**Hand-over note: glass installation robot**

I visited a facade service company that fits and replaces panes from inside buildings. They normally build their own site equipment, but want this one from us: a battery-powered, walk-behind vacuum lifting robot for glass, 20 a year. Their own workshop will service it.

**Glass**
- Panes up to 150 kg; the smallest is 1.2 x 1.0 m.
- EN 13155 applies. A pane must stay up if one pump or hose fails.

**Where panes come from and go**
- From racks, upright, with the middle 1.0 m above the floor, or lying on trestles 0.7 m high.
- Into the facade, upright, with the middle up to 2.8 m high.
- At 1.6 m height, the pane must reach 1.4 m ahead of the front wheels.
- For the last fit, with the machine standing: 40 mm to either side, 12° of turn either way about the vertical, and a quarter turn in its own plane either way. The fitter does this from the pane's edge.

**Getting about**
- One person walks with it at about 3 km/h, also up 1 in 20 ramps with a pane.
- Without a pane it passes doors 1.0 m wide and 2.2 m high.
- It rides in a site hoist 3.8 m long that takes 1,000 kg.

**Duty**
- 30 panes a shift on one charge, each carried 50 m, with 50 m back empty.
- 24 V, like the rest of their fleet, recharged overnight from 230 V.
- Dusty floors, and rain through the open facade.

**Cost** matters, but so does a long life: a middle-priced machine.

**Our means:** machining, sheet metal, welding, painting and assembly in house. Regular suppliers cover castings, forgings, gears, mouldings, extrusions, plating, electronics and catalogue parts.

**Design reasoning**

**What the pane asks of the machine**

A 150 kg pane weighs 1.47 kN. The hard cases are the boom at full reach, which loads the lift and tips the machine, and a lost vacuum circuit. The door and the hoist limit how tall and long the folded machine may be.

**One boom for height and reach**

A vertical mast at the front would have to nest, because the pane rises to 2.8 m and the door is 2.2 m. It would still need a second slide for the 1.4 m of reach. A boom hinged at the rear does both.

A boom of fixed length would need about 2.8 m from hinge to wrist. That just fits the hoist, at about 3.7 m overall, but the pane could only be pushed home by driving the whole machine. So the boom is 2,470 mm to the tilt pin and telescopes by 500 mm.

The hinge is 1,585 mm high and 1,570 mm behind the front axle. The boom moves from -15° to +32°. Level and run out, the cup faces are 1,771 mm ahead of the axle.

**Keeping the rear wheel down**

At full reach the pane's moment about the front axle is 150 x 1.77 = 266 kg m. Eight steel ballast plates (165 kg) and two batteries (84 kg) sit 1.31 m behind the axle and give 326 kg m. The rest of the machine, taken together, adds to that. A load pin under the lift actuator stops lifting and reaching out at 165 kg, which I estimate at half the tipping load. That needs a test.

**Lifting without oil**

A hydraulic cylinder would be slimmer, but it brings a power pack, slow sinking and oil near clean glass. I take electric ball-screw actuators with brakes.

The lift works hardest at -15°, run out. The pane gives 150 x 9.81 x 3.27 = 4.8 kN m, and boom, wrist and frame about 4.3 kN m more. On an arm of 0.72 m that is 12.6 kN, against 15 kN rated. The 1,000 W motor gives 3.2 N m x 14 x 2π / 0.010 m x 0.55 = 15 kN. The full stroke takes about 20 s.

**Boom and mast in stock tube**

The outer boom is 120 x 80 x 5 tube in S355. At the lift lugs it sees up to 6.8 kN m, because the actuator also pushes back below the tube's middle. With the thrust that is about 120 MPa on 58.9 cm³. The inner boom is 100 x 60 x 5, galvanised because paint would wear off under the pads. Sixteen acetal pads guide it. The two under the mouth carry 5.6 kN on 120 x 18 mm each, which is 1.3 MPa. Shims under the pads take up the tubes' tolerances.

The mast leans back 14.5°. At the lift's worst point the boom pulls the hinge up and back, and the lean cuts the bending at the mast's foot from about 7.1 to 4.5 kN m. The 140 x 80 x 6 tube then sees about 60 MPa.

**Five movements at the wrist end**

- **Tilt.** The pane hangs 371 mm ahead of the tilt pin: 546 N m, plus about 120 N m of wrist and frame. The actuator, rocker and link give 15 kN x 49.5 mm = 740 N m at their shortest arm. A gearbox on the tilt pin would put the drive's weight more than half a metre further out.
- **Telescope.** It needs about 3 kN uphill with friction and has 5 kN. It shares the lift's motor, so one spare serves both.
- **Side shift.** ±50 mm on two 25 mm rods, moved by a ball screw. Friction asks about 0.5 kN of the 2.5 kN available.
- **Swing.** ±15° about a 30 mm kingpin. 5 kN on a 65 mm lever gives about 300 N m; on a 1 in 20 slope the pane asks under 20 N m.
- **Roll.** A worm slewing drive gives 250 N m. A pane gripped 100 mm off its middle asks 147 N m.

**Holding glass on half the vacuum**

Four 300 mm cups stand at 800 x 600 mm, so they cover 1,100 x 900 mm. There are two circuits, each with its own pump, tank and valve and two cups on a diagonal. At the warning level of -0.65 bar and a friction of 0.5, one circuit holds 2 x π/4 x 298² x 0.065 x 0.5 = 4.5 kN, or 3.1 times an upright pane. Sprung stems with 20 mm of travel and ball joints let all four cups seat on a pane that stands 1.4° out of plumb.

**Three wheels and a tiller**

Two free 400 mm wheels carry the front, and a bought drive wheel at the rear is steered by hand. Driven front wheels would grip better under load, but need two motors and wider forks. With 1,050 kg in all, a 1 in 20 ramp and 2% rolling resistance ask 720 N. The wheel gives 100 N m / 0.125 m = 800 N continuously.

**Making twenty a year**

Moulds and castings would not pay at this volume. Tubes are sawn and drilled, plates are laser-cut, boxes are bent from sheet, and pins, bosses and bushes are turned. Bores that share a pin are reamed or bored in line after welding, so weld distortion doesn't put them out of line. The outer boom must still be checked for straightness, as its pads have only 0.2 mm of play. Most pins are 42CrMo4. Those of the boom's hinge, the wrist's tilt and the rocker and link run in PTFE-lined bushes, which need no grease.

Actuators, motors, slewing drive, drive wheel, cups and pumps are bought, and so are the electronics, except for a controller board of our own design.

**Cables and hoses past the moving joints**

Wrist cables and vacuum hoses climb the mast in one conduit, pass the hinge in a loop and enter a cable chain beside the telescope. The chain's tray ends where its links begin to roll, because a link that sags would strike it. Run out, the chain carries its last 250 mm itself. A free loop takes the tilt. The cup hoses go through the middle of the slewing drive. Both ends of the conduit are sealed, and its lower gland has a weep hole.

**Assembly and service**

1. Weld and paint the frames; fit wheels, steering and mast.
2. Load ballast and batteries; fit the power box and cabinet.
3. Pad both boom tubes, slide the inner one in from behind, and pin the boom and its actuators.
4. Bolt the nose plates to the inner boom. Build the wrist on a bench and pin it on, add the tilt drive, then frame, cups and hoses.

The power box's hood comes off with one screw, the cabinet lid with two and each battery cover with four. The pads need grease.

**Check against the brief**

- 150 kg: met by calculation in lift (12.6 of 15 kN), boom (120 of 355 MPa) and tilt (666 of 740 N m); load test to follow.
- Smallest pane: met, the cups need 1.10 x 0.90 m.
- EN 13155 and a lost circuit: met by calculation, with a factor of at least 2. On clean, dry glass the factor is 3.1 for an upright pane, 2.9 if it is gripped 30 mm off its middle and 2.6 at 100 mm off. A pane coming up from the trestles also pulls at the cups; 27° short of upright this divides the factor by cos 27° + 0.5 x sin 27° = 1.12, which leaves 2.8 for a pane gripped in the middle and 2.6 / 1.12 = 2.3 at 100 mm off. Cups of 250 mm would leave 2.3 x (250 / 300)² = 1.6 there, too little for a pane that could fall on someone. Before the machine is released for lifting glass, the cups must be tested on one circuit. Wet or dusty panes must be wiped first. To be tested.
- Rack: met, the frame's middle comes down to 0.86 m. Trestles: met, 0.56 m. It can't take a pane off the floor.
- Height: met, 2.93 m drawn in and 3.19 m run out.
- Reach: met, 1.57 m ahead of the wheels, or 1.54 m with the cups pressed in.
- Last fit: movements met, ±50 mm, ±15° and ±180°; control from the pane's edge not yet met. The fitter has a pendant, but its 3.5 m cord is too short: about 0.5 m lies inside the cabinet, and run out the cup faces are 2.84 m ahead of its gland, so it barely reaches the edge of even the smallest pane. A longer cord must be ordered.
- Speed: met, 2.98 km/h. Ramp: force met; grip on a wet ramp to be tested.
- Door: met, 908 mm over the axle heads and about 1.97 m high with the boom down.
- Hoist: length met, 3.35 m. Mass is estimated at 810 kg; adding the pieces at full size gives nearly 900 kg. Met either way for the machine alone, with little left for an operator; to be weighed, and the buyer must be asked whether the operator rides along.
- Shift: about 2.8 Ah a pane, 84 of 150 Ah for 30. Driving 100 m at 45 A takes 1.5 Ah of that and two full lifts at 52 A take 0.6 Ah, which leaves 0.7 Ah for the rest. Met on paper, to be tested. The 15 A charger puts that back overnight, in 84 / 15 = 5.6 h plus the slow end of the charge: met.
- 24 V: met, with two 12 V batteries in series.
- Dust and rain: to be tested. The side shift's ball screw lies open and needs a cover first, which isn't in the model yet.
- Long life: not shown. The welds at the lift lugs and the mast's foot must be calculated for fatigue, and the ball screws for wear, at 30 panes a shift.
- Cost: not costed.

The tightest spot is the tilt linkage. With the actuator drawn right in, the links would pass 1 mm from its barrel, so its limit switch stops the tilt 5° short of that end. At 1.7 mm of stroke a degree the gap is then 1 + 5 x 1.7 = 9.5 mm, and an upright pane never needs the last 20°.

design.py (build123d, millimetres) builds the pieces and their assembly, and ends with product, the parts list, where each made piece names the folder of its shop programs. Its other words: bodies: what moves as one, the first standing still; joins: how the copies of a body hold; joints: a tree, each at 0 in the pose drawn; stops: copies that meet at the end of a range; loops: pins that close a linkage; couples: gears, screws, belts and cables; rolls: how it runs on the floor; springs: their two ends; cables: drawn only; order: each copy with the way it comes from, and how far; show: about six seconds of the product at work; along: threaded on before the wire is fixed; yearly: how many are made in a year; spec: the ratings, loads, sizes and flows of such a product; drives: what moves each axis; tools: tool points with their payload; unit: two parts of one bought reducer or screw. Part 1 of 6:

FILE: design.py
"""Glass installation robot: a walk-behind vacuum lifter with six electric axes and a steered drive wheel."""

import functools
import math

from build123d import *


# x runs forward from the front axle and z up from the floor. The near side, -y, is the machine's right.
# Boom sizes are (u, v): along the boom from its hinge, and square to it. Wrist sizes are (a, b): forward and up from the tilt pin.

# ---- Fits
PLAY, PIN_PLAY, RING_PLAY = 0.05, 0.08, 0.02  # spigots, running pins and bearing seats (g6) are this much under their holes
PRESS, PIN_PRESS, PIN_SEAT = 0.05, 0.04, 7  # turned bushes and the seats under the pins' heads are this much over their holes
LINER_PRESS = 0.04  # and so are the PTFE-lined bushes (ISO 3547), which need no grease
BUSH_CLOSURE = 0.05  # the kingpin's steel bushes close by 0.04 as they are pressed in, and are bored this much over
SEAT, WHEEL_SEAT, DOWEL_SEAT = 0.04, 0.012, 0.03  # holes are this much under the tapered cups (P7), the ball bearings (K7) and the dowels
END_PLAY, SIDE_PLAY, CLIP_PLAY = 0.2, 0.5, 0.7  # beside machined faces, beside welded plates, and behind circlips
CLEAR = {3: 3.4, 4: 4.5, 5: 5.5, 6: 6.6, 8: 9, 10: 11, 12: 13.5, 16: 17.5}  # ISO 273 medium
PITCH = {3: 0.5, 4: 0.7, 5: 0.8, 6: 1, 8: 1.25, 10: 1.5, 12: 1.75, 16: 2}
CIRCLIP = {16: (15.2, 1, 1.1), 20: (19, 1.2, 1.3), 25: (23.9, 1.2, 1.3), 30: (28.6, 1.5, 1.6), 40: (37.5, 1.75, 1.85)}  # DIN 471: groove, ring, groove width

# ---- Chassis
RAIL_W, RAIL_H, RAIL_WALL = 60, 120, 4
VENT_D = 6  # lets the air out of a tube that is welded shut
RAIL_Z, DECK_T = 145, 5
DECK_Z = RAIL_Z + RAIL_H + DECK_T
REAR_X, SHOULDER_X, FRONT_X = -1540, -230, 125
CHASSIS_W, TONGUE_W = 760, 600
BEAM, BEAM_WALL, BEAM_L = 100, 4, 670
ARM, ARM_WALL, ARM_L = 90, 5, 220  # slides in the beam
ARM_SCREW_X, ARM_SCREW_Y = 15, 150
NUT_PLATE = (60, 40, 10)
WHEEL_D, WHEEL_W, WHEEL_Y = 400, 70, 395
SPOKES, WINDOW_TURN, WINDOW_ROOT, WINDOW_CORNER = 6, 18, (58, 12), (118, 28, 20)  # the windows between the spokes: out, aside, radius
FORK_W, FORK_T, FORK_GAP, FORK_TOP, FORK_TIP, FORK_WING = 100, 12, 86, 450, 135, 180
AXLE_D, WHEEL_BEARING = 25, (25, 52, 15)  # 6205

# ---- Battery boxes, ballast and hangers
BOX_L, BOX_H, BOX_T, BOX_R, BOX_INNER = 460, 375, 4, 5, 110
BOX_X, BOX_TOP = REAR_X + BOX_L / 2, DECK_Z + BOX_H
COVER_T = 3
BOX_DEPTH = CHASSIS_W / 2 - COVER_T - BOX_INNER - BOX_T
BOX_Y = BOX_INNER + BOX_T + BOX_DEPTH / 2
COVER_SCREW_X, COVER_SCREW_Z = 203, (20, 345)
STRIP_W, STRIP_T = 36, 6
BALLAST_L, BALLAST_W, BALLAST_T, BALLAST_COUNT, BALLAST_Y, BALLAST_BOLT_X = 330, 200, 40, 4, 216, 100
FLOOR_T, MAT_T = 6, 12
BATTERY_L, BATTERY_W, BATTERY_H, POLE_X, POLE_OUT = 329, 181, 270, 130, 45  # BCI group GC12, with its posts toward the side cover
BATTERY_Y, BATTERY_Z = BOX_INNER + BOX_T + BATTERY_W / 2, RAIL_Z + BALLAST_COUNT * BALLAST_T + MAT_T
CLAMP_L, CLAMP_H, CLAMP_LIP, CLAMP_T, CLAMP_ROD_X, CLAMP_DROP = 370, 45, 24, 3, BATTERY_L / 2 + 4.2, 28
CLAMP_HOLE, WASHER_T = 11, 2  # the rods are set to the battery in oversize holes
CLAMP_TOP = BATTERY_Z + BATTERY_H + CLAMP_T
CLAMP_Z = CLAMP_TOP - CLAMP_DROP
LINK_HOLE_X, LINK_HOLE_Z, GROMMET_HOLE = (-130, 95), 612, 40  # battery cables pass here
AIR_SLOT, LOW_AIR, HIGH_AIR = (10, 45), [(side * x, 70) for side in (-1, 1) for x in (185, 205)], [(x, 360) for x in (-70, -15, 40)]  # 17 cm2 in and 13 cm2 out of each box, EN 62485
HANGER_L, HANGER_H, HANGER_Y, HANGER_Z, HANGER_HOLE_X, HANGER_HOLE_D, CAP_T = 272, 140, 300, 402, 205, 25, 4

# ---- Power box and control cabinet
SHEET_T, SHEET_R = 2, 2
HOOD_L, HOOD_W, HOOD_H, HOOD_FOOT, HOOD_SCREW_Y = 325, 245, 155, 28, 108
HOOD_LIP, HOOD_LOCK_X, HOOD_POST_L = 3, -55, HOOD_H - SHEET_T  # the hood lifts off its two ends, which keep all that is wired
HOOD_GLANDS = [(-82, 75), (-42, 75), (82, 105)]  # across and up
REAR_GLANDS, KEY_AT = [(82, 75), (42, 75)], (-40, 110)
ISOLATOR_AT, ISOLATOR_HOLE, ISOLATOR_KEY = (12, 110), 22.5, (3.2, 13)  # IEC 60947-5-1 panel hole with its key notch
GUSSET_L, GUSSET_H, GUSSET_TIP, GUSSET_Y = 75, 140, 12, [ISOLATOR_AT[0] + side * 32 for side in (-1, 1)]  # take a blow on the isolator down to the box
POWER_UNITS = {"Traction controller": (-76, -55, 130, 90, 50), "Contactor": (-80, 70, 80, 55, 85), "Main fuse": (60, 70, 80, 35, 40), "Feed fuse": (65, -60, 80, 35, 40)}  # x, y, length, width, height
POWER_HOLE, POWER_GLAND_D = (50, 10), 40  # a gas-tight gland shuts the battery off from the contactor
CABINET_X, CABINET_L, CABINET_W, CABINET_H = -862, 420, 550, 213
LID_SKIRT, LID_GAP, LOCK_X, LOCK_Y = 16, 1, 157, 135
NEAR_GLANDS, FAR_GLAND_X, GLAND_Z = (-142, -104, 100), -130, 82
SENSOR_GLAND_X, INLET_X, BREATHER_X, SILENCER_X, TRAP_X, TRAP_Z = 170, -20, -130, -60, (50, 110), 160  # in the far wall
SMALL_GLAND_D, GLAND_D, BIG_GLAND_D, CONDUIT_Z = 16, 25, 50, 150
CORD_GLAND_Y, DRAINS, DRAIN_D = 25, [(-195, -200), (195, 200)], 6  # the pendant's cord leaves by the back; the floor drains through the deck
PANEL_L, PANEL_W, PANEL_T, PANEL_LIFT, PANEL_SCREW = 384, 510, 4, 9, (175, 240)
PANEL_Z = DECK_Z + SHEET_T + PANEL_LIFT + PANEL_T
DRIVER_X, DRIVER_Y, DRIVER_PITCH, DRIVER_SIZE = 65, -195, 42, (125, 34, 95)
PANEL_UNITS = {"Terminal block": (-105, -210, 120, 30, 40), "Signal terminals": (25, -238, 120, 24, 40), "Safety relay": (-105, -50, 100, 23, 100), "Charger": (-105, 15, 135, 80, 60)}
VACUUM_Y, PUMP_X, PUMP_SIZE, TANK_X, TANK_SIZE = (105, 190), 65, (125, 70, 95), -105, (135, 76, 80)
INTAKE_AT = (-20, 70)  # across and up on the front of a pump
EARTH_X, LID_EARTH, EARTH_D, LUG_RING_T = 30, (-20, 215), 5, 1  # earth studs in the far wall and in the lid
TAB, TAB_T = 14, 3  # fixing tabs of the bought units
BOARD_AT, BOARD_L, BOARD_W, BOARD_T, BOARD_EDGE, BOARD_LIFT = (-105, -130), 150, 100, 1.6, 5, 12
BOARD_PLUGS = {"supply": (-60, -30), "controls": (63, -17), "bus": (63, 5), "relay": (-45, 40), "grip 1": (-24, 40), "grip 2": (-3, 40), "button": (16, 40), "release 1": (33, 40), "release 2": (54, 40)}
POST_D, POST_L = 14, DECK_Z + CABINET_H - PANEL_Z

# ---- Steering
STEER_X, STEER_RANGE = -1755, 80
DRIVE_D, DRIVE_W, DRIVE_MOTOR_D, DRIVE_MOTOR_Y, DRIVE_TOP = 250, 80, 125, -170, 335
TURNTABLE_D, TURNTABLE_T, TURNTABLE_SCREW, STOP_POST_R, STOP_POST, STOP_POST_L = 156, 12, 45, 62, 20, 68
HEAD_D, HEAD_BORE, HEAD_Z, HEAD_TOP = 100, 60, 370, 540
HEAD_BEARING, SEAL_W = (40, 68, 19), 8  # 32008
HEAD_SEATS = (HEAD_Z + SEAL_W + HEAD_BEARING[2], HEAD_TOP + 2 - HEAD_BEARING[2])
DUST_CAP_D, DUST_CAP_T = 90, 3
SPINDLE_D, SPINDLE_TOP = 50, 612
NECK_T, NECK_LOW, NECK_TOP, NECK_FOOT_X = 10, 400, 515, -1400
NECK_TAIL = (STOP_POST_R - STOP_POST / 2) * math.cos(math.radians(STEER_RANGE)) - STOP_POST / 2 * math.sin(math.radians(STEER_RANGE))
COLUMN_D, COLUMN_WALL, COLUMN_Z, COLUMN_TOP, COLUMN_BOLT_Z, COLUMN_BOLT_HOLE = 50, 6, 560, 858, 590, 10.2
CLEVIS_T, CLEVIS_Z = 8, 805
TILLER_Z, TILLER_ANGLE, TILLER_RANGE = 910, 48, 35
TILLER_D, TILLER_WALL, TILLER_TAIL, TILLER_L, TILLER_PIN_D, TILLER_BUSH_D = 45, 8, 40, 320, 16, 22
TILLER_STOP_D, TILLER_STOP_ARM, TILLER_BOLT, TILLER_HEAD_AT = 12, 32, 295, 270
FLAG_T, FLAG_L, SWITCH_ARM, SWITCH_D, SWITCH_GAP = 20, 30, 60, 12, 1.5  # at either stop of the tiller, the flag's edge is 2 beyond the rim of each switch
SWITCH_NOSE = CLEVIS_T + (COLUMN_D - TILLER_D) / 2 - SWITCH_GAP
DISPLAY_Z, DISPLAY, KEY_FACE = 466, (40, 44, 2), 53  # on the tiller head, between the keys
HEAD_STOP_Z, RELEASE_Z = 395, 470  # the stop button on the tiller head, and the release button under it
GAS_FOOT, GAS_LUG, GAS_EYE_W, SPRING_LUG_T = (-45, -80), (135, 42), 20, 10  # from the tiller's pin: (x, z), and (along, below)

# ---- Mast
HINGE_X, HINGE_Z, HINGE_PIN_D = -1570, 1585, 40
MAST_LEAN, MAST_DEPTH, MAST_W, MAST_WALL, MAST_OVER = 14.5, 140, 80, 6, 45
BED_W, BED_T, FOOT_L, FOOT_T, DOWEL_HOLE = 200, 25, 300, 20, 10.1
FOOT_SCREWS, FOOT_DOWELS = [(x, y) for x in (-120, -40, 40, 120) for y in (-72, 72)], [(-120, 0), (120, 0)]
MAST_Z = DECK_Z + BED_T + FOOT_T
MAST_X = HINGE_X + (HINGE_Z - MAST_Z) * math.tan(math.radians(MAST_LEAN))
MAST_L = (HINGE_Z - MAST_Z) / math.cos(math.radians(MAST_LEAN))
HINGE_BUSH = (HINGE_PIN_D, 44, 26, 53, 2)  # bore, outside, length, flange, its thickness
BOSS_D, BOSS_L, BOSS_BORE, BOSS_HOLE = 70, 92, HINGE_BUSH[1], 70.2
CONDUIT_D, CLIP_REACH, SENSOR_CABLE_D = 42, 32, 6
MAST_CLIPS, MAST_CONDUIT = (-1000, -780, -420, -160), 40  # down from the hinge; ahead of the mast's middle
SEAL_D, SEAL_L, SEAL_INSERT, BRANCH_SPAN, BRANCH_ROOT, BRANCH_L = 46, 70, 15, (-72, 12), -66, 62  # the conduit's end piece, and its branch in the mast's top clip
SOCKET_FLOOR, SOCKET_END, WEEP_D = 14, 32, 5  # of the conduit's gland
CONDUIT_Y, SEAL_Y = (-MAST_W / 2 - d / 2 - 2 for d in (CONDUIT_D, SEAL_D))
TELE_CABLE_D, LEAD_RING = 12, 14  # the telescope's cable lies in the conduit's middle, and the other leads round it
LEADS = {"tilt": 10, "bus": 5, "shift": 8, "monitor 1": 5, "hose 1": 6, "hose 2": 6, "swing": 8, "roll": 8, "monitor 2": 5}
PENDANT_W, PENDANT_T, PENDANT_L = 70, 46, 200
HOLSTER_AT, HOLSTER_L, HOLSTER_T, HOLSTER_BACK, HOLSTER_SCREWS = (-20, -620), 80, 3, 7, (20, 60)  # on the mast's far side

# ---- Boom
BOOM_ANGLE, BOOM_LOW, BOOM_HIGH, BOOM_V = 28.5, -15, 32, 150
OUTER_W, OUTER_H, BOOM_WALL, OUTER_U = 80, 120, 5, (-66, 2235)
INNER_W, INNER_H, INNER_U = 60, 100, (760, 2385)
STROKE, STOP_U, STOP_PAD, STOP_PAD_T, STOP_SCREW, STOP_SLOT = 500, 1500, 40, 20, 16, 18
PAD_L, PAD_W, PAD_T, PAD_LEAD, PAD_PLAY = 120, 18, 4, 1, 0.2  # eight in the outer boom's mouth and eight on the inner boom's tail
PAD_PEG, PAD_PEG_L, PAD_PEGS = 10, 4.5, [(side * 40, 0) for side in (-1, 1)]
PAD_ASIDE, PAD_RISE, PAD_INSET = 11, 31, 5  # two on each face, on either side of the tube's seam; those on the sides hold the twist
PAD_SHIM_T = (OUTER_W - INNER_W) / 2 - BOOM_WALL - PAD_T - PAD_PLAY
MOUTH_U, TAIL_U, DOUBLER_T = OUTER_U[1] - PAD_INSET - PAD_L / 2, INNER_U[0] + PAD_INSET + PAD_L / 2, 5
CHEEK_T, PACKER_T, CHEEK_R = 10, 10, 60
CHEEK_Y = OUTER_W / 2 + PACKER_T
# Tube and plates at their stock tolerances make the fork 98 to 102.6 inside and 124.6 outside at most; shim packs set its play at assembly
FORK_SPAN, PIN_SPARE, TELE_EYE_W = 2 * (CHEEK_Y + CHEEK_T), 4, 59
SHIM_RINGS = {20: 28, 40: 50}  # DIN 988
PACKER_L, CAP_SCREWS = 160, [(side * (OUTER_W + PACKER_T) / 2, v) for side in (-1, 1) for v in (-30, 30)]
LIFT_LUG, LUG_T, LUG_GAP, LUG_BASE, LIFT_PIN_D = (918, 48), 12, 38, 170, 30
LIFT_FOOT, SHOE_L, SHOE_W, SHOE_T, SHOE_SCREW = (-155, 345), 150, 170, 12, (52, 65)
KEEPER, KEEPER_FLAT = (40, 16, 4), 16  # lies under a flat of the load pin's head, and keeps its gauges square to the load
BOOM_CLIPS, BOOM_CONDUIT, CONDUIT_END = (230, 750, 1150), 113, 1200
CHAIN_H, CHAIN_W, CHAIN_Y, CHAIN_PITCH, CHAIN_V, CHAIN_FIXED, CHAIN_END_L = 36, 60, -79, 49, 107, 1305, 80
CHAIN_LYING, CHAIN_BENT, CHAIN_ROLLING = 12, 7, 12  # links that always lie straight, joints in the bend, links that roll through it
CHAIN_TURN, CHAIN_FREE = 180 / CHAIN_BENT, 60
CHAIN_PIVOTS = [(CHAIN_FIXED + CHAIN_END_L + CHAIN_LYING * CHAIN_PITCH, CHAIN_V)]
for k in range(CHAIN_ROLLING):
    heading = math.radians(min(k + 1, CHAIN_BENT) * CHAIN_TURN)
    CHAIN_PIVOTS.append((CHAIN_PIVOTS[-1][0] + CHAIN_PITCH * math.cos(heading), CHAIN_PIVOTS[-1][1] + CHAIN_PITCH * math.sin(heading)))
CHAIN_ENDS = [(CHAIN_FIXED, CHAIN_V), (CHAIN_PIVOTS[-1][0] - CHAIN_END_L, CHAIN_PIVOTS[-1][1])]
BRACKET_L, BRACKET_H, BRACKET_W, BRACKET_T, BRACKET_SCREW = 60, 48, 70, 3, (18, 36)
TRAY_L, TRAY_SCREWS = 665, (105, 285, 465, 645)  # carries the chain's lower run, and ends before the first link that rolls; its screws stand where no pad runs
BEARERS, BEARER_T, BEARER_H, BEARER_TAIL = (1370, 1510), 20, 26, 20  # under the chain's fixed end
CLIP_T, NOSE_CLIPS, NOSE_CABLE, NOSE_CABLE_D = 3, (1760, 2000), 288, 26  # on the far side
SENSOR_U, SENSOR_SIZE = 330, (60, 45, 28)

# ---- Nose and tilt linkage
NOSE_T, NOSE_BOLTS, NOSE_APEX, NOSE_NOTCH, NOSE_LOW = 10, (2288, 2346), (2331, 307), (2243, 216), 72
NOSE_ARM = [(1720, 358), (2040, 340), (1598, 306), (2068, 284)]  # top edge, lower edge
BRIDGE_L, BRIDGE_T, NOSE_PLAY = 60, 10, 2  # the nose clears the rolled tube all round
STRAP_U, STRAP_L, STRAP_T, STRAP_INSET, ARM_ROOT_R = 1640, 450, 6, 4, 30  # two straps close the arms to a box
SLEEVE_D, SLEEVE_HOLE, WELD_CHAMFER, FITTED_D, FITTED_L = 21.8, 22, 3, 13, 105  # DIN 609 M12
NOSE_Y = INNER_W / 2 + NOSE_PLAY
SLEEVE_L = 2 * (NOSE_Y - END_PLAY)
TELE_FOOT, TELE_EYE, TILT_FOOT = (0, 318), (2101, 248), (1650, 440)
ROCKER_PIVOT, ROCKER_TIP, TILT_PIN, CRANK_PIN = (2175, 240), (2330, 475), (2470, 115), (38, 175)
TILT_RANGE, TILT_STROKE = (-68, 62), (-171, 119)  # drawn right in, at 67 degrees, the links would pass 1 from the actuator's barrel; its limit switch stops it 5 degrees before
TILT_PIN_D, LINK_PIN_D, LINK_T, ROCKER_T, EYE_W = 25, 20, 10, 8, 25
LINK_Y = EYE_W / 2 + SIDE_PLAY
ROCKER_Y = LINK_Y + LINK_T + SIDE_PLAY
LINK_BUSH_D, ROD_BUSH_D, TILT_BUSH = 23, 28, (TILT_PIN_D, 28, 11.5, 35, 1.5)
SPACER_D = 32  # the bosses that are welded inside the forks

# ---- Wrist
BLOCK_A, BLOCK_B, BLOCK_W, SIDE_T, TIE_T, BACK_T = (18, 146), (-211, 207), 240, 10, 12, 6
RIB_Y, RIB_T = NOSE_Y + NOSE_T + TILT_BUSH[4] + SIDE_PLAY, 12
SHIFT, SCREW_AT, ROD_D, ROD_OFFSET, SEAT_D = 50, (90, 30), 25, 130, 40
ROD_B = (SCREW_AT[1] - ROD_OFFSET, SCREW_AT[1] + ROD_OFFSET)
FLANGE_T, FLANGE_R, FLANGE_EAR, FLANGE_SCREW, ROD_SEAT = 8, 27, 11, 33, ROD_D + 0.02
SCREW_D, SCREW_LEAD, SCREW_BEARING, CAP_D, CAP_H, CAP_SCREW = 16, 5, (12, 32, 10), 76, 14, 22  # SFU1605 in two 7201
SCREW_SEAT, PEEL_T = 50, 1  # the screw goes in with its nut on; laminated shims are peeled to set its end play
PULLEY_D, PULLEY_W, PULLEY_Y, BELT_CENTRES = 62.5, 15, -154, 260  # HTD 5M, 40 teeth, belt 720
MOTOR_SIDE, MOTOR_SCREW, MOUNT_T, MOUNT_FOOT, MOUNT_SCREWS = 90, 36.8, 5, 70, [(x, y) for x in (-25, 25) for y in (32, 58)]
MOUNT_W, BELT_SETTING = 100, 4  # the motor slides this far either way to tension the belt
GUARD_B, GUARD_L, GUARD_W, GUARD_H, GUARD_T, GUARD_R, GUARD_POSTS, GUARD_LIFT = 160, 360, 96, 44, 2, 2, (95, 235), 45  # clear guard over the belt
CARRIAGE_Y, CARRIAGE_T, CARRIAGE_LUG_B, CARRIAGE_FRONT = 38, 15, (-166, 100), 150
NUT_SCREW = 13.4  # four of the ball nut's holes on their 38 circle
KING_A, KING_D, KING_BEARING, KING_BLOCK_R, KING_BLOCK_T, SHIM_T = 155, 30, (30, 55, 13), 35, 25, 2  # 6006-2RS
KING_CAP_D, KING_CAP_T, KING_SHOULDER, KING_BUSH_D, KING_FLANGE = 44, 5, 49, 35, 39
KING_B = (CARRIAGE_LUG_B[0] + CARRIAGE_T + SHIM_T, CARRIAGE_LUG_B[1] - SHIM_T - SIDE_PLAY)
KING_TUBE_D, KING_TUBE_WALL, KING_TUBE_L = 35, 2, KING_B[1] - KING_B[0] - 2 * KING_BEARING[2]
SWING_ANGLE, SWING_RANGE, SWING_LEVER, SWING_FOOT = 8, 15, 65, (18, 225)  # the actuator's places
SWING_PIN_D, SWING_PIN_L, SWING_EYE_W = 16, 40, 18  # ISO 7379
SWING_FORK_W, SWING_EARS, SWING_NOSE, SWING_THROAT, SWING_BACK = 25, (12.5, 8.5), 14, 19, 32  # the clevis at each end of the actuator
SWING_DROP = SWING_EARS[0] + SIDE_PLAY / 2
SWING_W, SWING_T, ROLL_B, SLEW_SCREW = 160, 12, -65, (55, 35)
SLEW_D, SLEW_T, RING_D, RING_T, WORM_OFFSET, WORM_TOP, SLEW_RATIO = 160, 53, 146, 56, 85, 63, 62
NODE_B, NODE_SIZE = 70, (100, 56, 42)
MONITOR_B, MONITOR_SIZE, GAUGE_D = (-85, 75), (90, 56, 30), 50  # the vacuum gauges face the operator
MONITOR_PORT, MONITOR_PLUG = 21, 10  # hose and plug stand on a monitor's top, so far either side of its middle

# ---- Cup frame
HUB_D, HUB_T, HUB_BORE, HUB_PCD, SCREW_ROOM = 170, 12, 80, 125, 19
TUBE, TUBE_WALL, UPRIGHT_L, CROSS_PITCH = 40, 3, 880, 110
CUP_D, CUP_H, CUP_ACROSS, CUP_UP, CUP_PORT, CUP_ELBOW = 300, 36, 600, 800, 42, 9
CUP_GAP, BALL_R, BALL_Z, CUP_SWIVEL = 25, 11.5, 12.5, 6  # from the upright to the cup; the cup's ball joint
GUIDE_TAIL, GUIDE_CONE, GUIDE_RIM, KNOB_L = 33, (38, 23), 4, 17  # the black cone behind the upright: the guide's tail, and the knob
GUIDE_D, GUIDE_SEAT, GUIDE_NOSE, GUIDE_POCKET = 30, 4, 5, 23
FRONT_BUSH, REAR_BUSH, CUP_TRAVEL = (22, 25, 10), (14, 16, 10), CUP_GAP - GUIDE_NOSE  # bore, outside, length
STEM_THREAD, KNOB_THREAD, STEM_NECKS, STEM_RELIEF = 12, 10, {10: 7.7, 12: 9.2}, 3
SPRING_L, SPRING_FREE, SPRING_D, SPRING_WIRE, SPRING_COILS = 56, 74, 21, 2.5, 10  # 97 to 205 N, against 77 N of friction under an upright pane
TEE_D, TEE_Z, TEE_ASIDE, TEE_ARM, TEE_EYE_T = 13, 7.5, 11, 22, 6  # it lies flat on the upright, 19 below a pane that has pushed the stems right in
COUPLING_DROP = 220
FRAME_BOSS_D, FRAME_BOSS_H = 16, 10

# Actuators: pin, eye radius, eye width, gear case (from, to, depth, width), worm (along, aside, flange), barrel, its far end, rod
LIFT_ACTUATOR = (LIFT_PIN_D, 34, LUG_GAP - 1, (60, 265, 100, 100), (153, 64, 106), 72, 993, 45)
TELE_ACTUATOR = (LINK_PIN_D, 24, TELE_EYE_W, (35, 200, 84, 90), (127, 45, 106), 55, 1350, 30)
TILT_ACTUATOR = (LINK_PIN_D, 20, EYE_W, (45, 185, 72, 56), (120, 62, 76), 45, 488, 20)
LIFT_BEARING, THRUST_BEARING, WORM_BEARING = (30, 55, 17), (17, 40, 13), (17, 35, 10)  # 32006, 30203 and 6003
LIFT_GEAR, TELE_GEAR, TILT_GEAR = (32, 10, 14, LIFT_BEARING), (16, 10, 10, THRUST_BEARING), (16, 5, 25, THRUST_BEARING)  # ball screw diameter and lead, worm ratio, thrust pair
WHEEL_SHARE, WORM_WHEEL_W = 0.68, 20  # the worm wheel's part of the centre distance, and its width
BOOM_MOTOR, TILT_MOTOR = (LIFT_ACTUATOR[4][2], 102, 275, 80), (TILT_ACTUATOR[4][2], 68, 150, 45)  # flange, diameter, length, brake
TELE_SENSOR, TILT_SENSOR = (445, 60), (325, 48)  # along the barrel, diameter
LIFT_BANDS, TELE_BANDS, TILT_BANDS, BAND_W, BAND_T = (285, 940), (255, 1170, 1215), (390,), 12, 0.8  # the reference switches' band clamps, along the barrel
LIFT_MAGNET, TELE_MAGNET, TILT_MAGNET = 60, 130, 10  # from the push tube's rear end to the magnet that trips them
LIMIT_D, LIMIT_L, LIMIT_SHAFT = 44, 14, 6  # the geared cam limit switch in each gear case's foot, and the square on the spindle's tail that turns it


# ---- Places
UP, DOWN, NEAR, FAR, FORE, AFT = Rot(0, 0, 0), Rot(180, 0, 0), Rot(90, 0, 0), Rot(-90, 0, 0), Rot(0, 90, 0), Rot(0, -90, 0)
ACROSS = Plane.YZ.location  # a plate that faces forward
SIDES = (-1, 1)


def at(x, y, z, turn=UP):
    return Pos(x, y, z) * turn


def both(x, y, z):
    """Facing outward, on the near side and on the far side."""
    return [at(x, -y, z, NEAR), at(x, y, z, FAR)]


def pair(inner, thickness, x=0, z=0):
    """Two side plates with their inner faces at -inner and +inner."""
    return [at(x, -inner, z, NEAR), at(x, inner + thickness, z, NEAR)]


def square(x, y=None):
    return [(i * x, j * (y or x)) for i in SIDES for j in SIDES]


def polar(radius, angle):
    return radius * math.cos(math.radians(angle)), radius * math.sin(math.radians(angle))


def pad_places(u, width, height):
    """Two on each face of a boom's section, with z pointing out."""
    return [place for side in SIDES for place in (at(u, side * PAD_ASIDE, height / 2), at(u, side * PAD_ASIDE, -height / 2, DOWN), *both(u, width / 2, side * PAD_RISE))]


def spot(frame, x=0, y=0, z=0):
    return [round(v, 4) for v in (frame * Pos(x, y, z)).position]


def way(frame, x=0, y=0, z=0):
    return [round(v, 6) for v in (frame * Pos(x, y, z)).position - frame.position]


def aimed(start, end):
    """At start, with z toward end; both are (x, z)."""
    return at(start[0], 0, start[1], Rot(0, math.degrees(math.atan2(end[0] - start[0], end[1] - start[1])), 0))


def seen(frame, point, other=UP):
    """A point (x, z) of one frame, in another."""
    return spot(other.inverse() * frame, point[0], 0, point[1])[::2]


MAST = at(HINGE_X, 0, HINGE_Z, Rot(0, -MAST_LEAN, 0))
BOOM = at(HINGE_X, 0, HINGE_Z, Rot(0, -BOOM_ANGLE, 0))
WRIST = Pos(*spot(BOOM, TILT_PIN[0], 0, TILT_PIN[1]))
SWING = WRIST * at(KING_A, 0, 0, Rot(0, 0, SWING_ANGLE))
SLEW = SWING * at(KING_BLOCK_R + SWING_T, 0, ROLL_B, ACROSS)  # from here on x is crosswise, y up and z toward the glass
WORM = SLEW * at(-WORM_OFFSET, WORM_TOP, SLEW_T / 2, FAR)
FRAME = SLEW * Pos(0, 0, RING_T + HUB_T)
CUPS = [FRAME * at(x, y, 0, Rot(0, 0, 180 * (y < 0))) for x, y in square(CUP_ACROSS / 2, CUP_UP / 2)]
TILLER = at(STEER_X, 0, TILLER_Z, Rot(0, TILLER_ANGLE - 90, 0))  # z along the tiller, -x below it
CABINET, PANEL, HOOD = Pos(CABINET_X, 0, DECK_Z), Pos(CABINET_X, 0, PANEL_Z), Pos(BOX_X, -BOX_Y, BOX_TOP)
LIFT_EYE, CRANK_EYE = seen(BOOM, LIFT_LUG), seen(WRIST, CRANK_PIN, BOOM)
LIFT, TELE, TILT = aimed(LIFT_FOOT, LIFT_EYE), BOOM * aimed(TELE_FOOT, TELE_EYE), BOOM * aimed(TILT_FOOT, ROCKER_TIP)
ROCKER, LINK = BOOM * aimed(ROCKER_PIVOT, ROCKER_TIP), BOOM * aimed(ROCKER_TIP, CRANK_EYE)
LIFT_L, TELE_L, TILT_L = math.dist(LIFT_FOOT, LIFT_EYE), math.dist(TELE_FOOT, TELE_EYE), math.dist(TILT_FOOT, ROCKER_TIP)
ROCKER_L, LINK_L = math.dist(ROCKER_PIVOT, ROCKER_TIP), math.dist(ROCKER_TIP, CRANK_EYE)
GAS_ENDS = (STEER_X + GAS_FOOT[0], TILLER_Z + GAS_FOOT[1]), seen(TILLER, (-GAS_LUG[1], GAS_LUG[0]))
GAS_Y = -COLUMN_D / 2 - CLEVIS_T
GAS, GAS_L = Pos(0, GAS_Y - GAS_EYE_W / 2, 0) * aimed(*GAS_ENDS), math.dist(*GAS_ENDS)
SWING_EYE = (SWING_LEVER * math.cos(math.radians(SWING_ANGLE)), SWING_LEVER * math.sin(math.radians(SWING_ANGLE)))
SWING_L = math.dist(SWING_FOOT, SWING_EYE)
SWINGER = WRIST * Plane((KING_A + SWING_FOOT[0], SWING_FOOT[1], CARRIAGE_LUG_B[0] - SWING_DROP - SWING_EYE_W / 2), z_dir=(SWING_EYE[0] - SWING_FOOT[0], SWING_EYE[1] - SWING_FOOT[1], 0),
                        x_dir=(SWING_FOOT[1] - SWING_EYE[1], SWING_EYE[0] - SWING_FOOT[0], 0)).location  # its y is upright
TILLER_STOPS = [seen(Rot(0, TILLER_ANGLE - 90 - down, 0), (side * (TILLER_D + TILLER_STOP_D) / 2, -TILLER_STOP_ARM)) for down, side in ((0, -1), (TILLER_RANGE, 1))]
TILLER_SWITCH = seen(Rot(0, TILLER_ANGLE - 90 - TILLER_RANGE / 2, 0), (0, -SWITCH_ARM))  # faces the flag in the middle of the tiller's swing
MOUTH_PADS = pad_places(MOUTH_U, OUTER_W - 2 * BOOM_WALL, OUTER_H - 2 * BOOM_WALL)  # z points into the wall that carries the pad
TAIL_PADS = [place * DOWN for place in pad_places(TAIL_U, INNER_W, INNER_H)]
HOOD_SCREW_X = (HOOD_L + HOOD_FOOT) / 2 + 2
HOOD_SCREWS = [*square(HOOD_SCREW_X, HOOD_SCREW_Y), *[(HOOD_SCREW_X, y) for y in GUSSET_Y]]
LEAD_AT = {name: polar(LEAD_RING, 360 * k / len(LEADS) - 90) for k, name in enumerate(LEADS)}
BRANCH_OUTLET = at(0, 0, BRANCH_ROOT, Rot(0, 0, -125) * Rot(0, 35, 0))
ON_FLOOR = (Align.CENTER, Align.CENTER, Align.MIN)


# ---- Sketches and features that many pieces share
def contour(*corners):
    """A polygon; a third number rounds that corner."""
    with BuildSketch() as sketch:
        Polygon(*[c[:2] for c in corners], align=None)
        for x, y, radius in (c for c in corners if len(c) > 2):
            fillet(sketch.vertices().sort_by_distance((x, y, 0))[0], radius)
    return sketch.sketch


def around(*circles):
    """The outline of a string drawn anticlockwise round circles (x, y, radius) and sharp corners (x, y)."""
    rings = [(Vector(c[0], c[1]), c[2] if len(c) > 2 else 0) for c in circles]
    runs = []
    for (p, r), (q, s) in zip(rings, rings[1:] + rings[:1]):
        normal = (q - p).normalized().rotate(Axis.Z, -math.degrees(math.acos((r - s) / (q - p).length)))
        runs.append((p + normal * r, q + normal * s))
    edges = []
    for (start, end), (onward, _), (_, radius) in zip(runs, runs[1:] + runs[:1], rings[1:] + rings[:1]):
        edges.append(Edge.make_line(start, end))
        if radius:
            edges.append(Edge.make_tangent_arc(end, end - start, onward))
    return Face(Wire(edges))


def rectangle(length, width, radius=0, x=0, y=0):
    return contour(*[(x + i * length / 2, y + j * width / 2, radius)[:3 if radius else 2] for i, j in ((-1, -1), (1, -1), (1, 1), (-1, 1))])


def box_section(width, height, wall):
    """EN 10219 hollow section, across x."""
    with BuildSketch(Plane.YZ) as sketch:
        RectangleRounded(width, height, 2 * wall)
        RectangleRounded(width - 2 * wall, height - 2 * wall, wall, mode=Mode.SUBTRACT)
    return sketch.sketch


def channel(width, height, thickness, radius):
    """A U with its web on y = 0 and its legs rising."""
    w, t = width / 2, thickness
    return contour((-w, height), (-w, 0, radius + t), (w, 0, radius + t), (w, height), (w - t, height), (w - t, t, radius), (t - w, t, radius), (t - w, height))


def angle_section(foot, height, thickness, radius):
    """An L with its outer corner at the origin."""
    return contour((0, height), (0, 0, radius + thickness), (foot, 0), (foot, thickness), (thickness, thickness, radius), (thickness, height))


def half_section(*points):
    """Points (radius, z) of a round piece."""
    return Plane.XZ * contour(*points)


def holes(points, diameter, plane=Plane.XY):
    """Through holes, square to the plane."""
    with Locations(*[plane.location * Pos(x, y) for x, y in points]):
        Hole(diameter / 2)


def rod(diameter, start, end, place=UP, mode=Mode.ADD):
    with Locations(place * Pos(0, 0, (start + end) / 2)):
        Cylinder(diameter / 2, abs(end - start), mode=mode)


def bore(diameter, start, end, place=UP):
    rod(diameter, start, end, place, Mode.SUBTRACT)


def block(length, width, start, end, radius=0, place=UP, mode=Mode.ADD):
    extrude(place * Pos(0, 0, start) * rectangle(length, width, radius), end - start, dir=way(place, z=1), mode=mode)


def tab_holes(x, y, length, *_):
    return [(x + side * (length + TAB) / 2, y) for side in SIDES]


def tapped(d, start, end, pitch=None):
    return {"male": False, "d": d, "pitch": pitch or PITCH[d], "from": list(start), "to": list(end)}


def threaded(d, start, end, pitch=None):
    return {"male": True, "d": d, "pitch": pitch or PITCH[d], "from": list(start), "to": list(end)}


# ---- Chassis
def frame_tube(length, mitres=()):
    """Along x about its middle; mitred ends leave the -y side the long one."""
    with BuildPart() as tube:
        extrude(box_section(RAIL_W, RAIL_H, RAIL_WALL), length / 2, both=True)
        for end in mitres:
            split(bisect_by=Plane((end * (length - RAIL_W) / 2, 0, 0), z_dir=(-end, -1, 0)))
        bore(VENT_D, 0, RAIL_W, FAR)
    return tube.part


def make_side_rail():
    return frame_tube(SHOULDER_X - REAR_X, SIDES)


def make_end_member():
    return frame_tube(CHASSIS_W, SIDES)


def make_cross_member():
    return frame_tube(CHASSIS_W - 2 * RAIL_W)


def make_tongue_rail():
    return frame_tube(FRONT_X - SHOULDER_X, (1,))


def make_tongue_end():
    return frame_tube(TONGUE_W, SIDES)


def make_shoe_member():
    return frame_tube(TONGUE_W - 2 * RAIL_W)


def make_deck():
    wide = CHASSIS_W / 2
    with BuildPart() as deck:
        extrude(contour((REAR_X, -wide), (SHOULDER_X, -wide, 5), (SHOULDER_X, wide, 5), (REAR_X, wide)), DECK_T)
        for side in SIDES:  # ballast wells
            extrude(rectangle(BALLAST_L + 6, BALLAST_W + 4, 5, BOX_X, side * BALLAST_Y), DECK_T, mode=Mode.SUBTRACT)
        holes([(CABINET_X + x, y) for x, y in square(*PANEL_SCREW)], 5)
        holes([(CABINET_X + x, y) for x, y in DRAINS], 2 * DRAIN_D)
    return deck.part


def make_front_deck():
    """Butt-welded to the deck, in a seam across the shoulders."""
    narrow = TONGUE_W / 2
    with BuildPart() as deck:
        extrude(contour((SHOULDER_X, -narrow), (FRONT_X, -narrow, 5), (FRONT_X, narrow, 5), (SHOULDER_X, narrow)), DECK_T)
        holes([(LIFT_FOOT[0] + x, y) for x, y in square(*SHOE_SCREW)], CLEAR[12])
    return deck.part


def make_well_floor():
    with BuildPart() as floor:
        extrude(rectangle(BOX_L - RAIL_W, CHASSIS_W - RAIL_W, 10), FLOOR_T)
        holes(square(BALLAST_BOLT_X, BALLAST_Y), CLEAR[12])
    return floor.part


def make_mast_bed():
    with BuildPart() as bed:
        extrude(rectangle(BOX_L - 10, BED_W, 10), BED_T)
        holes([(MAST_X - BOX_X + x, y) for x, y in FOOT_SCREWS], 16)
        holes([(MAST_X - BOX_X + x, y) for x, y in FOOT_DOWELS], 10 - DOWEL_SEAT)
    return bed.part


def make_front_beam():
    with BuildPart() as beam:
        extrude(box_section(BEAM, BEAM, BEAM_WALL), BEAM_L / 2, both=True)
        for x, y in square(ARM_SCREW_Y, ARM_SCREW_X):
            bore(CLEAR[10], 0, BEAM, Pos(x, y))
    return beam.part


def make_fork_arm():
    with BuildPart() as arm:
        extrude(box_section(ARM, ARM, ARM_WALL), ARM_L)
        for side in SIDES:
            bore(CLEAR[10], 0, ARM, Pos(WHEEL_Y - FORK_GAP / 2 - FORK_T - ARM_SCREW_Y, side * ARM_SCREW_X))
    return arm.part


def make_nut_plate():
    """Welded into the open end of a fork arm."""
    length, width, thickness = NUT_PLATE
    with BuildPart() as plate:
        extrude(rectangle(length, width, 3), thickness)
        holes([(side * ARM_SCREW_X, 0) for side in SIDES], 10)
    return plate.part


def fork_leg(wings):
    w, top, tip = FORK_W / 2, FORK_TOP - FORK_T, FORK_TIP
    wing = [(w, DECK_Z - 25, 6), (FORK_WING / 2, DECK_Z + 10, 6), (FORK_WING / 2, DECK_Z + BEAM - 10, 6), (w, DECK_Z + BEAM + 15, 6)] if wings else []
    edge = [(w - 28, tip, 5), (w, tip + 35, 5), *wing, (w, top)]
    with BuildPart() as leg:
        extrude(contour(*edge, *[(-c[0], *c[1:]) for c in reversed(edge)]), FORK_T)
        holes([(0, WHEEL_D / 2)], AXLE_D)
    return leg.part


def make_inner_leg():
    return fork_leg(True)


def make_outer_leg():
    return fork_leg(False)


def make_fork_crown():
    with BuildPart() as crown:
        extrude(rectangle(FORK_W, FORK_GAP + 2 * FORK_T, 2), FORK_T)
    return crown.part


def make_lift_shoe():
    with BuildPart() as shoe:
        extrude(rectangle(SHOE_L, SHOE_W, 10), SHOE_T)
        holes(square(*SHOE_SCREW), CLEAR[12])
    return shoe.part


def make_shoe_lug():
    low = DECK_Z + SHOE_T - LIFT_FOOT[1]
    with BuildPart() as lug:
        extrude(contour((-62, low), (62, low), (62, 10, 20), (28, 42, 20), (-28, 42, 20), (-62, 10, 20)), LUG_T)
        holes([(0, 0)], LIFT_PIN_D)
    return lug.part


def make_keeper():
    length, width, thickness = KEEPER
    with BuildPart() as keeper:
        extrude(rectangle(length, width, 2), thickness)
    return keeper.part


# ---- Battery boxes
def box_shell(power_box):
    """Front wall, top and rear wall in one piece, top down on z = 0."""
    with BuildPart() as shell:
        extrude(Plane.XZ * channel(BOX_L, BOX_H, BOX_T, BOX_R), BOX_DEPTH / 2, both=True)
        if power_box:
            holes([(x, -y) for unit in POWER_UNITS.values() for x, y in tab_holes(*unit)], 4)
            holes([(x, -y) for x, y in HOOD_SCREWS], 4)
            holes([(POWER_HOLE[0], -POWER_HOLE[1])], POWER_GLAND_D + 0.5)
            holes([(HOOD_LOCK_X, 0)], CLEAR[6])
    return shell.part


def make_right_box():
    return box_shell(True)


def make_left_box():
    return box_shell(False)


def box_side():
    return contour((-BOX_L / 2, 0), (BOX_L / 2, 0), (BOX_L / 2, BOX_H, BOX_R + BOX_T), (-BOX_L / 2, BOX_H, BOX_R + BOX_T))


def make_box_wall():
    with BuildPart() as wall:
        extrude(box_side(), BOX_T)
        holes([(side * CLAMP_ROD_X, CLAMP_Z - DECK_Z) for side in SIDES], CLAMP_HOLE)
        holes([(x, LINK_HOLE_Z - DECK_Z) for x in LINK_HOLE_X], GROMMET_HOLE)
        with BuildSketch():
            for places, turn in ((LOW_AIR, 90), (HIGH_AIR, 0)):
                with Locations(*places):
                    SlotOverall(AIR_SLOT[1], AIR_SLOT[0], rotation=turn)
        extrude(amount=BOX_T, mode=Mode.SUBTRACT)
    return wall.part


def make_side_cover():
    with BuildPart() as cover:
        extrude(box_side(), COVER_T)
        holes([(side * COVER_SCREW_X, z) for side in SIDES for z in COVER_SCREW_Z], CLEAR[6])
    return cover.part


def make_cover_strip():
    edge, top = BOX_L / 2 - BOX_T - COVER_SCREW_X, BOX_H - BOX_T
    with BuildPart() as strip:
        extrude(contour((edge - STRIP_W, 0), (edge, 0), (edge, top, BOX_R + 1), (edge - STRIP_W, top)), STRIP_T)
        holes([(0, z) for z in COVER_SCREW_Z], 6)
    return strip.part


def make_ballast_plate():
    with BuildPart() as plate:
        extrude(rectangle(BALLAST_L, BALLAST_W, 15), BALLAST_T)
        holes([(side * BALLAST_BOLT_X, 0) for side in SIDES], CLEAR[12])
    return plate.part


def make_battery_mat():
    with BuildPart() as mat:
        extrude(rectangle(BALLAST_L, BALLAST_W, 15), MAT_T)
        holes([(side * BALLAST_BOLT_X, 0) for side in SIDES], 22)
    return mat.part


def make_battery_clamp():
    """An angle over the battery's outer top edge; its lip lies on z = 0."""
    with BuildPart() as angle:
        extrude(Plane.YZ * angle_section(CLAMP_LIP, CLAMP_H, CLAMP_T, CLAMP_T), CLAMP_L / 2, both=True)
        holes([(side * CLAMP_ROD_X, CLAMP_DROP) for side in SIDES], CLAMP_HOLE, Plane.XZ)
    return angle.part


def make_weight_hanger():
    with BuildPart() as hanger:
        extrude(box_section(RAIL_W, HANGER_H, RAIL_WALL), HANGER_L)
        holes([(HANGER_HOLE_X, 0)], HANGER_HOLE_D, Plane.XZ)
    return hanger.part


def tube_cap(width, height, wall):
    with BuildPart() as cap:
        extrude(rectangle(width - wall, height - wall, 1.5 * wall), CAP_T)
    return cap.part


def make_hanger_cap():
    return tube_cap(RAIL_W, HANGER_H, RAIL_WALL)


# ---- Power box and cabinet
def make_hood():
    """Top and two sides, top down on z = 0."""
    with BuildPart() as hood:
        extrude(Plane.YZ * channel(HOOD_W, HOOD_H, SHEET_T, SHEET_R), HOOD_L / 2 + SHEET_T + HOOD_LIP, both=True)
        holes([(HOOD_LOCK_X, 0)], CLEAR[6])
    return hood.part


def hood_end(openings, isolator=False):
    """An upright wall on x = 0 with its foot toward +x."""
    with BuildPart() as end:
        extrude(Plane.XZ * angle_section(HOOD_FOOT, HOOD_POST_L - SIDE_PLAY, SHEET_T, SHEET_R), HOOD_W / 2 - SHEET_T - SIDE_PLAY, both=True)
        fillet(end.edges().filter_by(Axis.X).group_by(Axis.Z)[-1], SHEET_R + SHEET_T)
        holes([(HOOD_SCREW_X - HOOD_L / 2, y) for y in (-HOOD_SCREW_Y, HOOD_SCREW_Y, *GUSSET_Y * isolator)], CLEAR[4])
        holes(openings, GLAND_D + 0.5, Plane.YZ)
        if isolator:
            holes([ISOLATOR_AT], ISOLATOR_HOLE, Plane.YZ)
            extrude(Plane.YZ * Pos(*ISOLATOR_AT) * rectangle(*ISOLATOR_KEY, y=ISOLATOR_KEY[1] / 2), SHEET_T, both=True, mode=Mode.SUBTRACT)
    return end.part


def make_hood_front():
    return hood_end(HOOD_GLANDS, isolator=True)


def make_hood_gusset():
    """Welded behind the front wall, which lies on x = 0; its heel stands on the box."""
    with BuildPart() as gusset:
        extrude(contour((0, 0), (0, GUSSET_H), (-GUSSET_TIP, GUSSET_H, 5), (-GUSSET_L, GUSSET_TIP, 5), (-GUSSET_L, 0)), SHEET_T)
    return gusset.part


def make_hood_back():
    return hood_end([(-y, z) for y, z in (*REAR_GLANDS, KEY_AT)])


def make_cabinet_body():
    with BuildPart() as body:
        extrude(Plane.YZ * channel(CABINET_W, CABINET_H, SHEET_T, SHEET_R), CABINET_L / 2 - SHEET_T, both=True)
        holes(square(*PANEL_SCREW), CLEAR[5])
        holes(DRAINS, DRAIN_D)
        for turn, glands, z in ((NEAR, NEAR_GLANDS, GLAND_Z), (FAR, (FAR_GLAND_X, INLET_X), GLAND_Z), (FAR, (BREATHER_X, SILENCER_X, *TRAP_X), TRAP_Z)):
            for x in glands:
                bore(GLAND_D + 0.5, 0, CABINET_W, at(x, 0, z, turn))
        bore(SMALL_GLAND_D + 0.5, 0, CABINET_W, at(SENSOR_GLAND_X, 0, GLAND_Z, FAR))
        bore(EARTH_D, 0, CABINET_W, at(EARTH_X, 0, GLAND_Z, FAR))
    return body.part


def cabinet_end(conduit):
    w, r = CABINET_W / 2, SHEET_R + SHEET_T
    with BuildPart() as end:
        extrude(contour((-w, 0, r), (w, 0, r), (w, CABINET_H), (-w, CABINET_H)), SHEET_T)
        if conduit:
            holes([(CONDUIT_Y, CONDUIT_Z)], BIG_GLAND_D + 0.5)
            holes([(-CONDUIT_Y, CONDUIT_Z), (CORD_GLAND_Y, CONDUIT_Z)], SMALL_GLAND_D + 0.5)
    return end.part


def make_cabinet_front():
    return cabinet_end(False)


def make_cabinet_back():
    return cabinet_end(True)


LID_L, LID_W = (size + 2 * (LID_GAP + SHEET_R + SHEET_T) for size in (CABINET_L, CABINET_W))


def tray(length, width, height, thickness, radius):
    """Face down on z = 0; the four skirts stop short of the corners."""
    relief = radius + thickness + 0.5
    extrude(Plane.XZ * channel(length, height, thickness, radius), width / 2 - relief, both=True)
    extrude(Plane.YZ * channel(width, height, thickness, radius), length / 2 - relief, both=True)


def make_cabinet_lid():
    with BuildPart() as lid:
        tray(LID_L, LID_W, LID_SKIRT, SHEET_T, SHEET_R)
        holes([(LOCK_X, side * LOCK_Y) for side in SIDES], CLEAR[6])
        holes([(LID_EARTH[0], -LID_EARTH[1])], EARTH_D)
    return lid.part


DRIVERS = [(DRIVER_X, DRIVER_Y + k * DRIVER_PITCH, *DRIVER_SIZE) for k in range(6)]
PUMPS, TANKS = [(PUMP_X, y, *PUMP_SIZE) for y in VACUUM_Y], [(TANK_X, y, *TANK_SIZE) for y in VACUUM_Y]
PANEL_TAPS = [p for unit in (*DRIVERS, *PANEL_UNITS.values(), *PUMPS, *TANKS) for p in tab_holes(*unit)]
BOARD_HOLES = square(BOARD_L / 2 - BOARD_EDGE, BOARD_W / 2 - BOARD_EDGE)

def make_mounting_panel():
    with BuildPart() as panel:
        extrude(rectangle(PANEL_L, PANEL_W, 5), PANEL_T)
        holes(square(*PANEL_SCREW), CLEAR[5])
        holes(PANEL_TAPS, 4)
        holes([(BOARD_AT[0] + x, BOARD_AT[1] + y) for x, y in BOARD_HOLES], 3)
        holes([(LOCK_X, side * LOCK_Y) for side in SIDES], CLEAR[6])
    return panel.part


def tapped_post(length):
    with BuildPart() as post:
        rod(POST_D, 0, length)
        bore(6, 0, 18)
        bore(6, length - 18, length)
    return post.part


def make_lid_post():
    return tapped_post(POST_L)


def make_hood_post():
    return tapped_post(HOOD_POST_L)


def make_controller_board():
    with BuildPart() as board:
        extrude(rectangle(BOARD_L, BOARD_W), BOARD_T)
        holes(BOARD_HOLES, 3.2)
    return board.part


# ---- Turned pieces that several joints share
def sleeve(inside, outside, length, lead=0.5):
    with BuildPart() as ring:
        rod(outside, 0, length)
        bore(inside, 0, length)
        chamfer(ring.edges().filter_by(GeomType.CIRCLE), lead)
    return ring.part


def flanged_bush(inside, outside, length, flange_d, flange_t):
    """The flange stands on z = 0, the body lies below it."""
    with BuildPart() as bush:
        rod(outside + PRESS, -length, 0)
        rod(flange_d, 0, flange_t)
        bore(inside, -length, flange_t)
        chamfer(bush.edges().filter_by(GeomType.CIRCLE).group_by(Axis.Z)[0], 0.5)
        chamfer(bush.edges().filter_by(GeomType.CIRCLE).group_by(Axis.Z)[-1], 0.4)
    return bush.part


def headed_pin(d, grip, play=PIN_PLAY):
    """The head stands on z = 0, over a seat that is pressed into the first plate; a DIN 471 groove lies just beyond the grip."""
    groove_d, _, groove_w = CIRCLIP[d]
    r, seat, head_r, head_h = (d - play) / 2, (d + PIN_PRESS) / 2, d / 2 + 3.5, 4
    groove, tip = -grip - CLIP_PLAY, -grip - 7
    with BuildPart() as pin:
        revolve(half_section((0, tip), (r - 1, tip), (r, tip + 1), (r, groove - groove_w), (groove_d / 2, groove - groove_w), (groove_d / 2, groove), (r, groove),
                             (r, -PIN_SEAT), (seat, -PIN_SEAT), (seat, 0), (head_r, 0), (head_r, head_h - 1), (head_r - 1, head_h), (0, head_h)), Axis.Z)
    return pin.part


# Pins: diameter and grip
HINGE_PIN, LIFT_PIN = (HINGE_PIN_D, FORK_SPAN + PIN_SPARE), (LIFT_PIN_D, LUG_GAP + 2 * LUG_T)
AXLE_PIN, WRIST_PIN = (AXLE_D, FORK_GAP + 2 * FORK_T, RING_PLAY), (TILT_PIN_D, 2 * (RIB_Y + RIB_T))
TELE_PIN = (LINK_PIN_D, FORK_SPAN + PIN_SPARE)
NOSE_PIN, TIP_PIN = (LINK_PIN_D, 2 * (NOSE_Y + NOSE_T)), (LINK_PIN_D, 2 * (ROCKER_Y + ROCKER_T))
CRANK_AXLE, TILLER_PIN = (LINK_PIN_D, 2 * (RIB_Y + RIB_T)), (TILLER_PIN_D, COLUMN_D + 2 * CLEVIS_T)
SHORT_SPACER, CRANK_SPACER, WHEEL_SPACER = NOSE_Y - EYE_W / 2 - SIDE_PLAY, RIB_Y - LINK_Y - LINK_T - SIDE_PLAY, (FORK_GAP - WHEEL_W) / 2 - SIDE_PLAY
# The shim packs at nominal sizes: beside the hinge's bushes, beside the telescope actuator's eye, and under the two circlips
HINGE_SHIM, TELE_SHIM, CLIP_SHIM = (gap - END_PLAY for gap in (CHEEK_Y - BOSS_L / 2 - HINGE_BUSH[4], CHEEK_Y - SHORT_SPACER - TELE_EYE_W / 2, PIN_SPARE + CLIP_PLAY))


def make_hinge_pin():
    return headed_pin(*HINGE_PIN)


def make_lift_pin():
    return headed_pin(*LIFT_PIN)


def make_axle_pin():
    return headed_pin(*AXLE_PIN)


def make_tilt_pin():
    return headed_pin(*WRIST_PIN)


def make_telescope_pin():
    return headed_pin(*TELE_PIN)


def make_nose_pin():
    return headed_pin(*NOSE_PIN)


def make_rocker_pin():
    return headed_pin(*TIP_PIN)


def make_crank_pin():
    return headed_pin(*CRANK_AXLE)


def make_tiller_pin():
    return headed_pin(*TILLER_PIN)


def make_kingpin_bush():
    """Pressed into a lug from inside; its flange bears on the bearing's inner ring."""
    return flanged_bush(KING_D + BUSH_CLOSURE, KING_BUSH_D, CARRIAGE_T - SIDE_PLAY, KING_FLANGE, SHIM_T)


def make_tiller_bush():
    return sleeve(TILLER_PIN_D, TILLER_BUSH_D + PRESS, COLUMN_D - 2 * SIDE_PLAY)


def make_short_spacer():
    return sleeve(LINK_PIN_D, SPACER_D, SHORT_SPACER, 1)


def make_crank_spacer():
    return sleeve(LINK_PIN_D, SPACER_D, CRANK_SPACER, 1)


def make_middle_spacer():
    return sleeve(LINK_BUSH_D + 1, SPACER_D, 2 * LINK_Y)


def make_hub_spacer():
    return sleeve(AXLE_D + 0.3, SPACER_D, WHEEL_W - 2 * WHEEL_BEARING[2])


def make_wheel_spacer():
    return sleeve(AXLE_D, SPACER_D, WHEEL_SPACER, 0.8)


def make_panel_spacer():
    return sleeve(8, 20, PANEL_LIFT)


# ---- Steering
def make_steering_head():
    """Seats for two 32008 and a 50 x 68 x 7 lip seal; z = 0 is its lower end."""
    length, low, high = HEAD_TOP - HEAD_Z, HEAD_SEATS[0] - HEAD_Z, HEAD_SEATS[1] - HEAD_Z
    with BuildPart() as head:
        rod(HEAD_D, 0, length)
        bore(HEAD_BORE, 0, length)
        bore(HEAD_BEARING[1] - SEAT, 0, low)
        bore(HEAD_BEARING[1] - SEAT, high, length)
        ends = head.edges().filter_by(GeomType.CIRCLE).group_by(Axis.Z)
        chamfer(ends[0] + ends[-1], 1)
    return head.part


def make_neck_plate():
    """Its tail is the steering stop."""
    tail, foot = STEER_X - NECK_TAIL, DECK_Z + BED_T
    with BuildPart() as plate:
        extrude(contour((tail, NECK_LOW), (REAR_X - 30, NECK_LOW - 20, 40), (REAR_X + 12, foot), (NECK_FOOT_X, foot), (NECK_FOOT_X - 60, NECK_TOP, 30), (tail, NECK_TOP)), NECK_T)
    return plate.part


def make_neck_web():
    with BuildPart() as web:
        extrude(rectangle(230, HEAD_D, x=145), NECK_T)
        holes([(0, 0)], HEAD_D + 0.4)
        holes([(150, 0)], GROMMET_HOLE)
    return web.part


def make_spindle():
    """z = 0 is its lower end; M40 x 1.5 for a KMK8 locknut."""
    seat, r, stub = HEAD_Z + SEAL_W - DRIVE_TOP, HEAD_BEARING[0] / 2, COLUMN_D / 2 - COLUMN_WALL - 0.15
    step, top = COLUMN_Z - DRIVE_TOP, SPINDLE_TOP - DRIVE_TOP
    with BuildPart() as spindle:
        revolve(half_section((0, 0), (SPINDLE_D / 2 - 1, 0), (SPINDLE_D / 2, 1), (SPINDLE_D / 2, seat - 1), (SPINDLE_D / 2 - 1, seat), (r, seat), (r, step - r + stub),
                             (stub, step), (stub, top - 1), (stub - 1, top), (0, top)), Axis.Z)
        holes([(0, COLUMN_BOLT_Z - DRIVE_TOP)], COLUMN_BOLT_HOLE, Plane.XZ)
    return spindle.part


def make_turntable():
    with BuildPart() as plate:
        rod(TURNTABLE_D, 0, TURNTABLE_T)
        holes([(0, 0)], SPINDLE_D + 0.3)
        holes(square(TURNTABLE_SCREW), CLEAR[10])
    return plate.part


def make_stop_post():
    with BuildPart() as post:
        extrude(rectangle(STOP_POST, STOP_POST), STOP_POST_L)
    return post.part


def make_dust_cap():
    with BuildPart() as cap:
        rod(DUST_CAP_D, 0, DUST_CAP_T)
        holes([(0, 0)], HEAD_BEARING[0] + 0.3)
    return cap.part


def make_column():
    with BuildPart() as column:
        rod(COLUMN_D, 0, COLUMN_TOP - COLUMN_Z)
        bore(COLUMN_D - 2 * COLUMN_WALL, 0, COLUMN_TOP - COLUMN_Z)
        holes([(0, COLUMN_BOLT_Z - COLUMN_Z)], COLUMN_BOLT_HOLE, Plane.XZ)
    return column.part


def make_tiller_clevis():
    with BuildPart() as plate:
        extrude(around((*GAS_FOOT, 17), (14, CLEVIS_Z - TILLER_Z + 10, 10), (*TILLER_SWITCH, 14), (*TILLER_STOPS[1], 18), (0, 22, 28)), CLEVIS_T)
        holes([(0, 0)], TILLER_PIN_D)
        holes(TILLER_STOPS, TILLER_STOP_D - DOWEL_SEAT)
        holes([GAS_FOOT], 8)
        holes([TILLER_SWITCH], SWITCH_D)
    return plate.part


def make_tiller_tube():
    with BuildPart() as tube:
        rod(TILLER_D, -TILLER_TAIL, TILLER_L)
        bore(TILLER_D - 2 * TILLER_WALL, -TILLER_TAIL, TILLER_L)
        holes([(0, 0)], TILLER_BUSH_D, Plane.XZ)
        holes([(0, TILLER_BOLT)], CLEAR[8], Plane.XZ)
    return tube.part
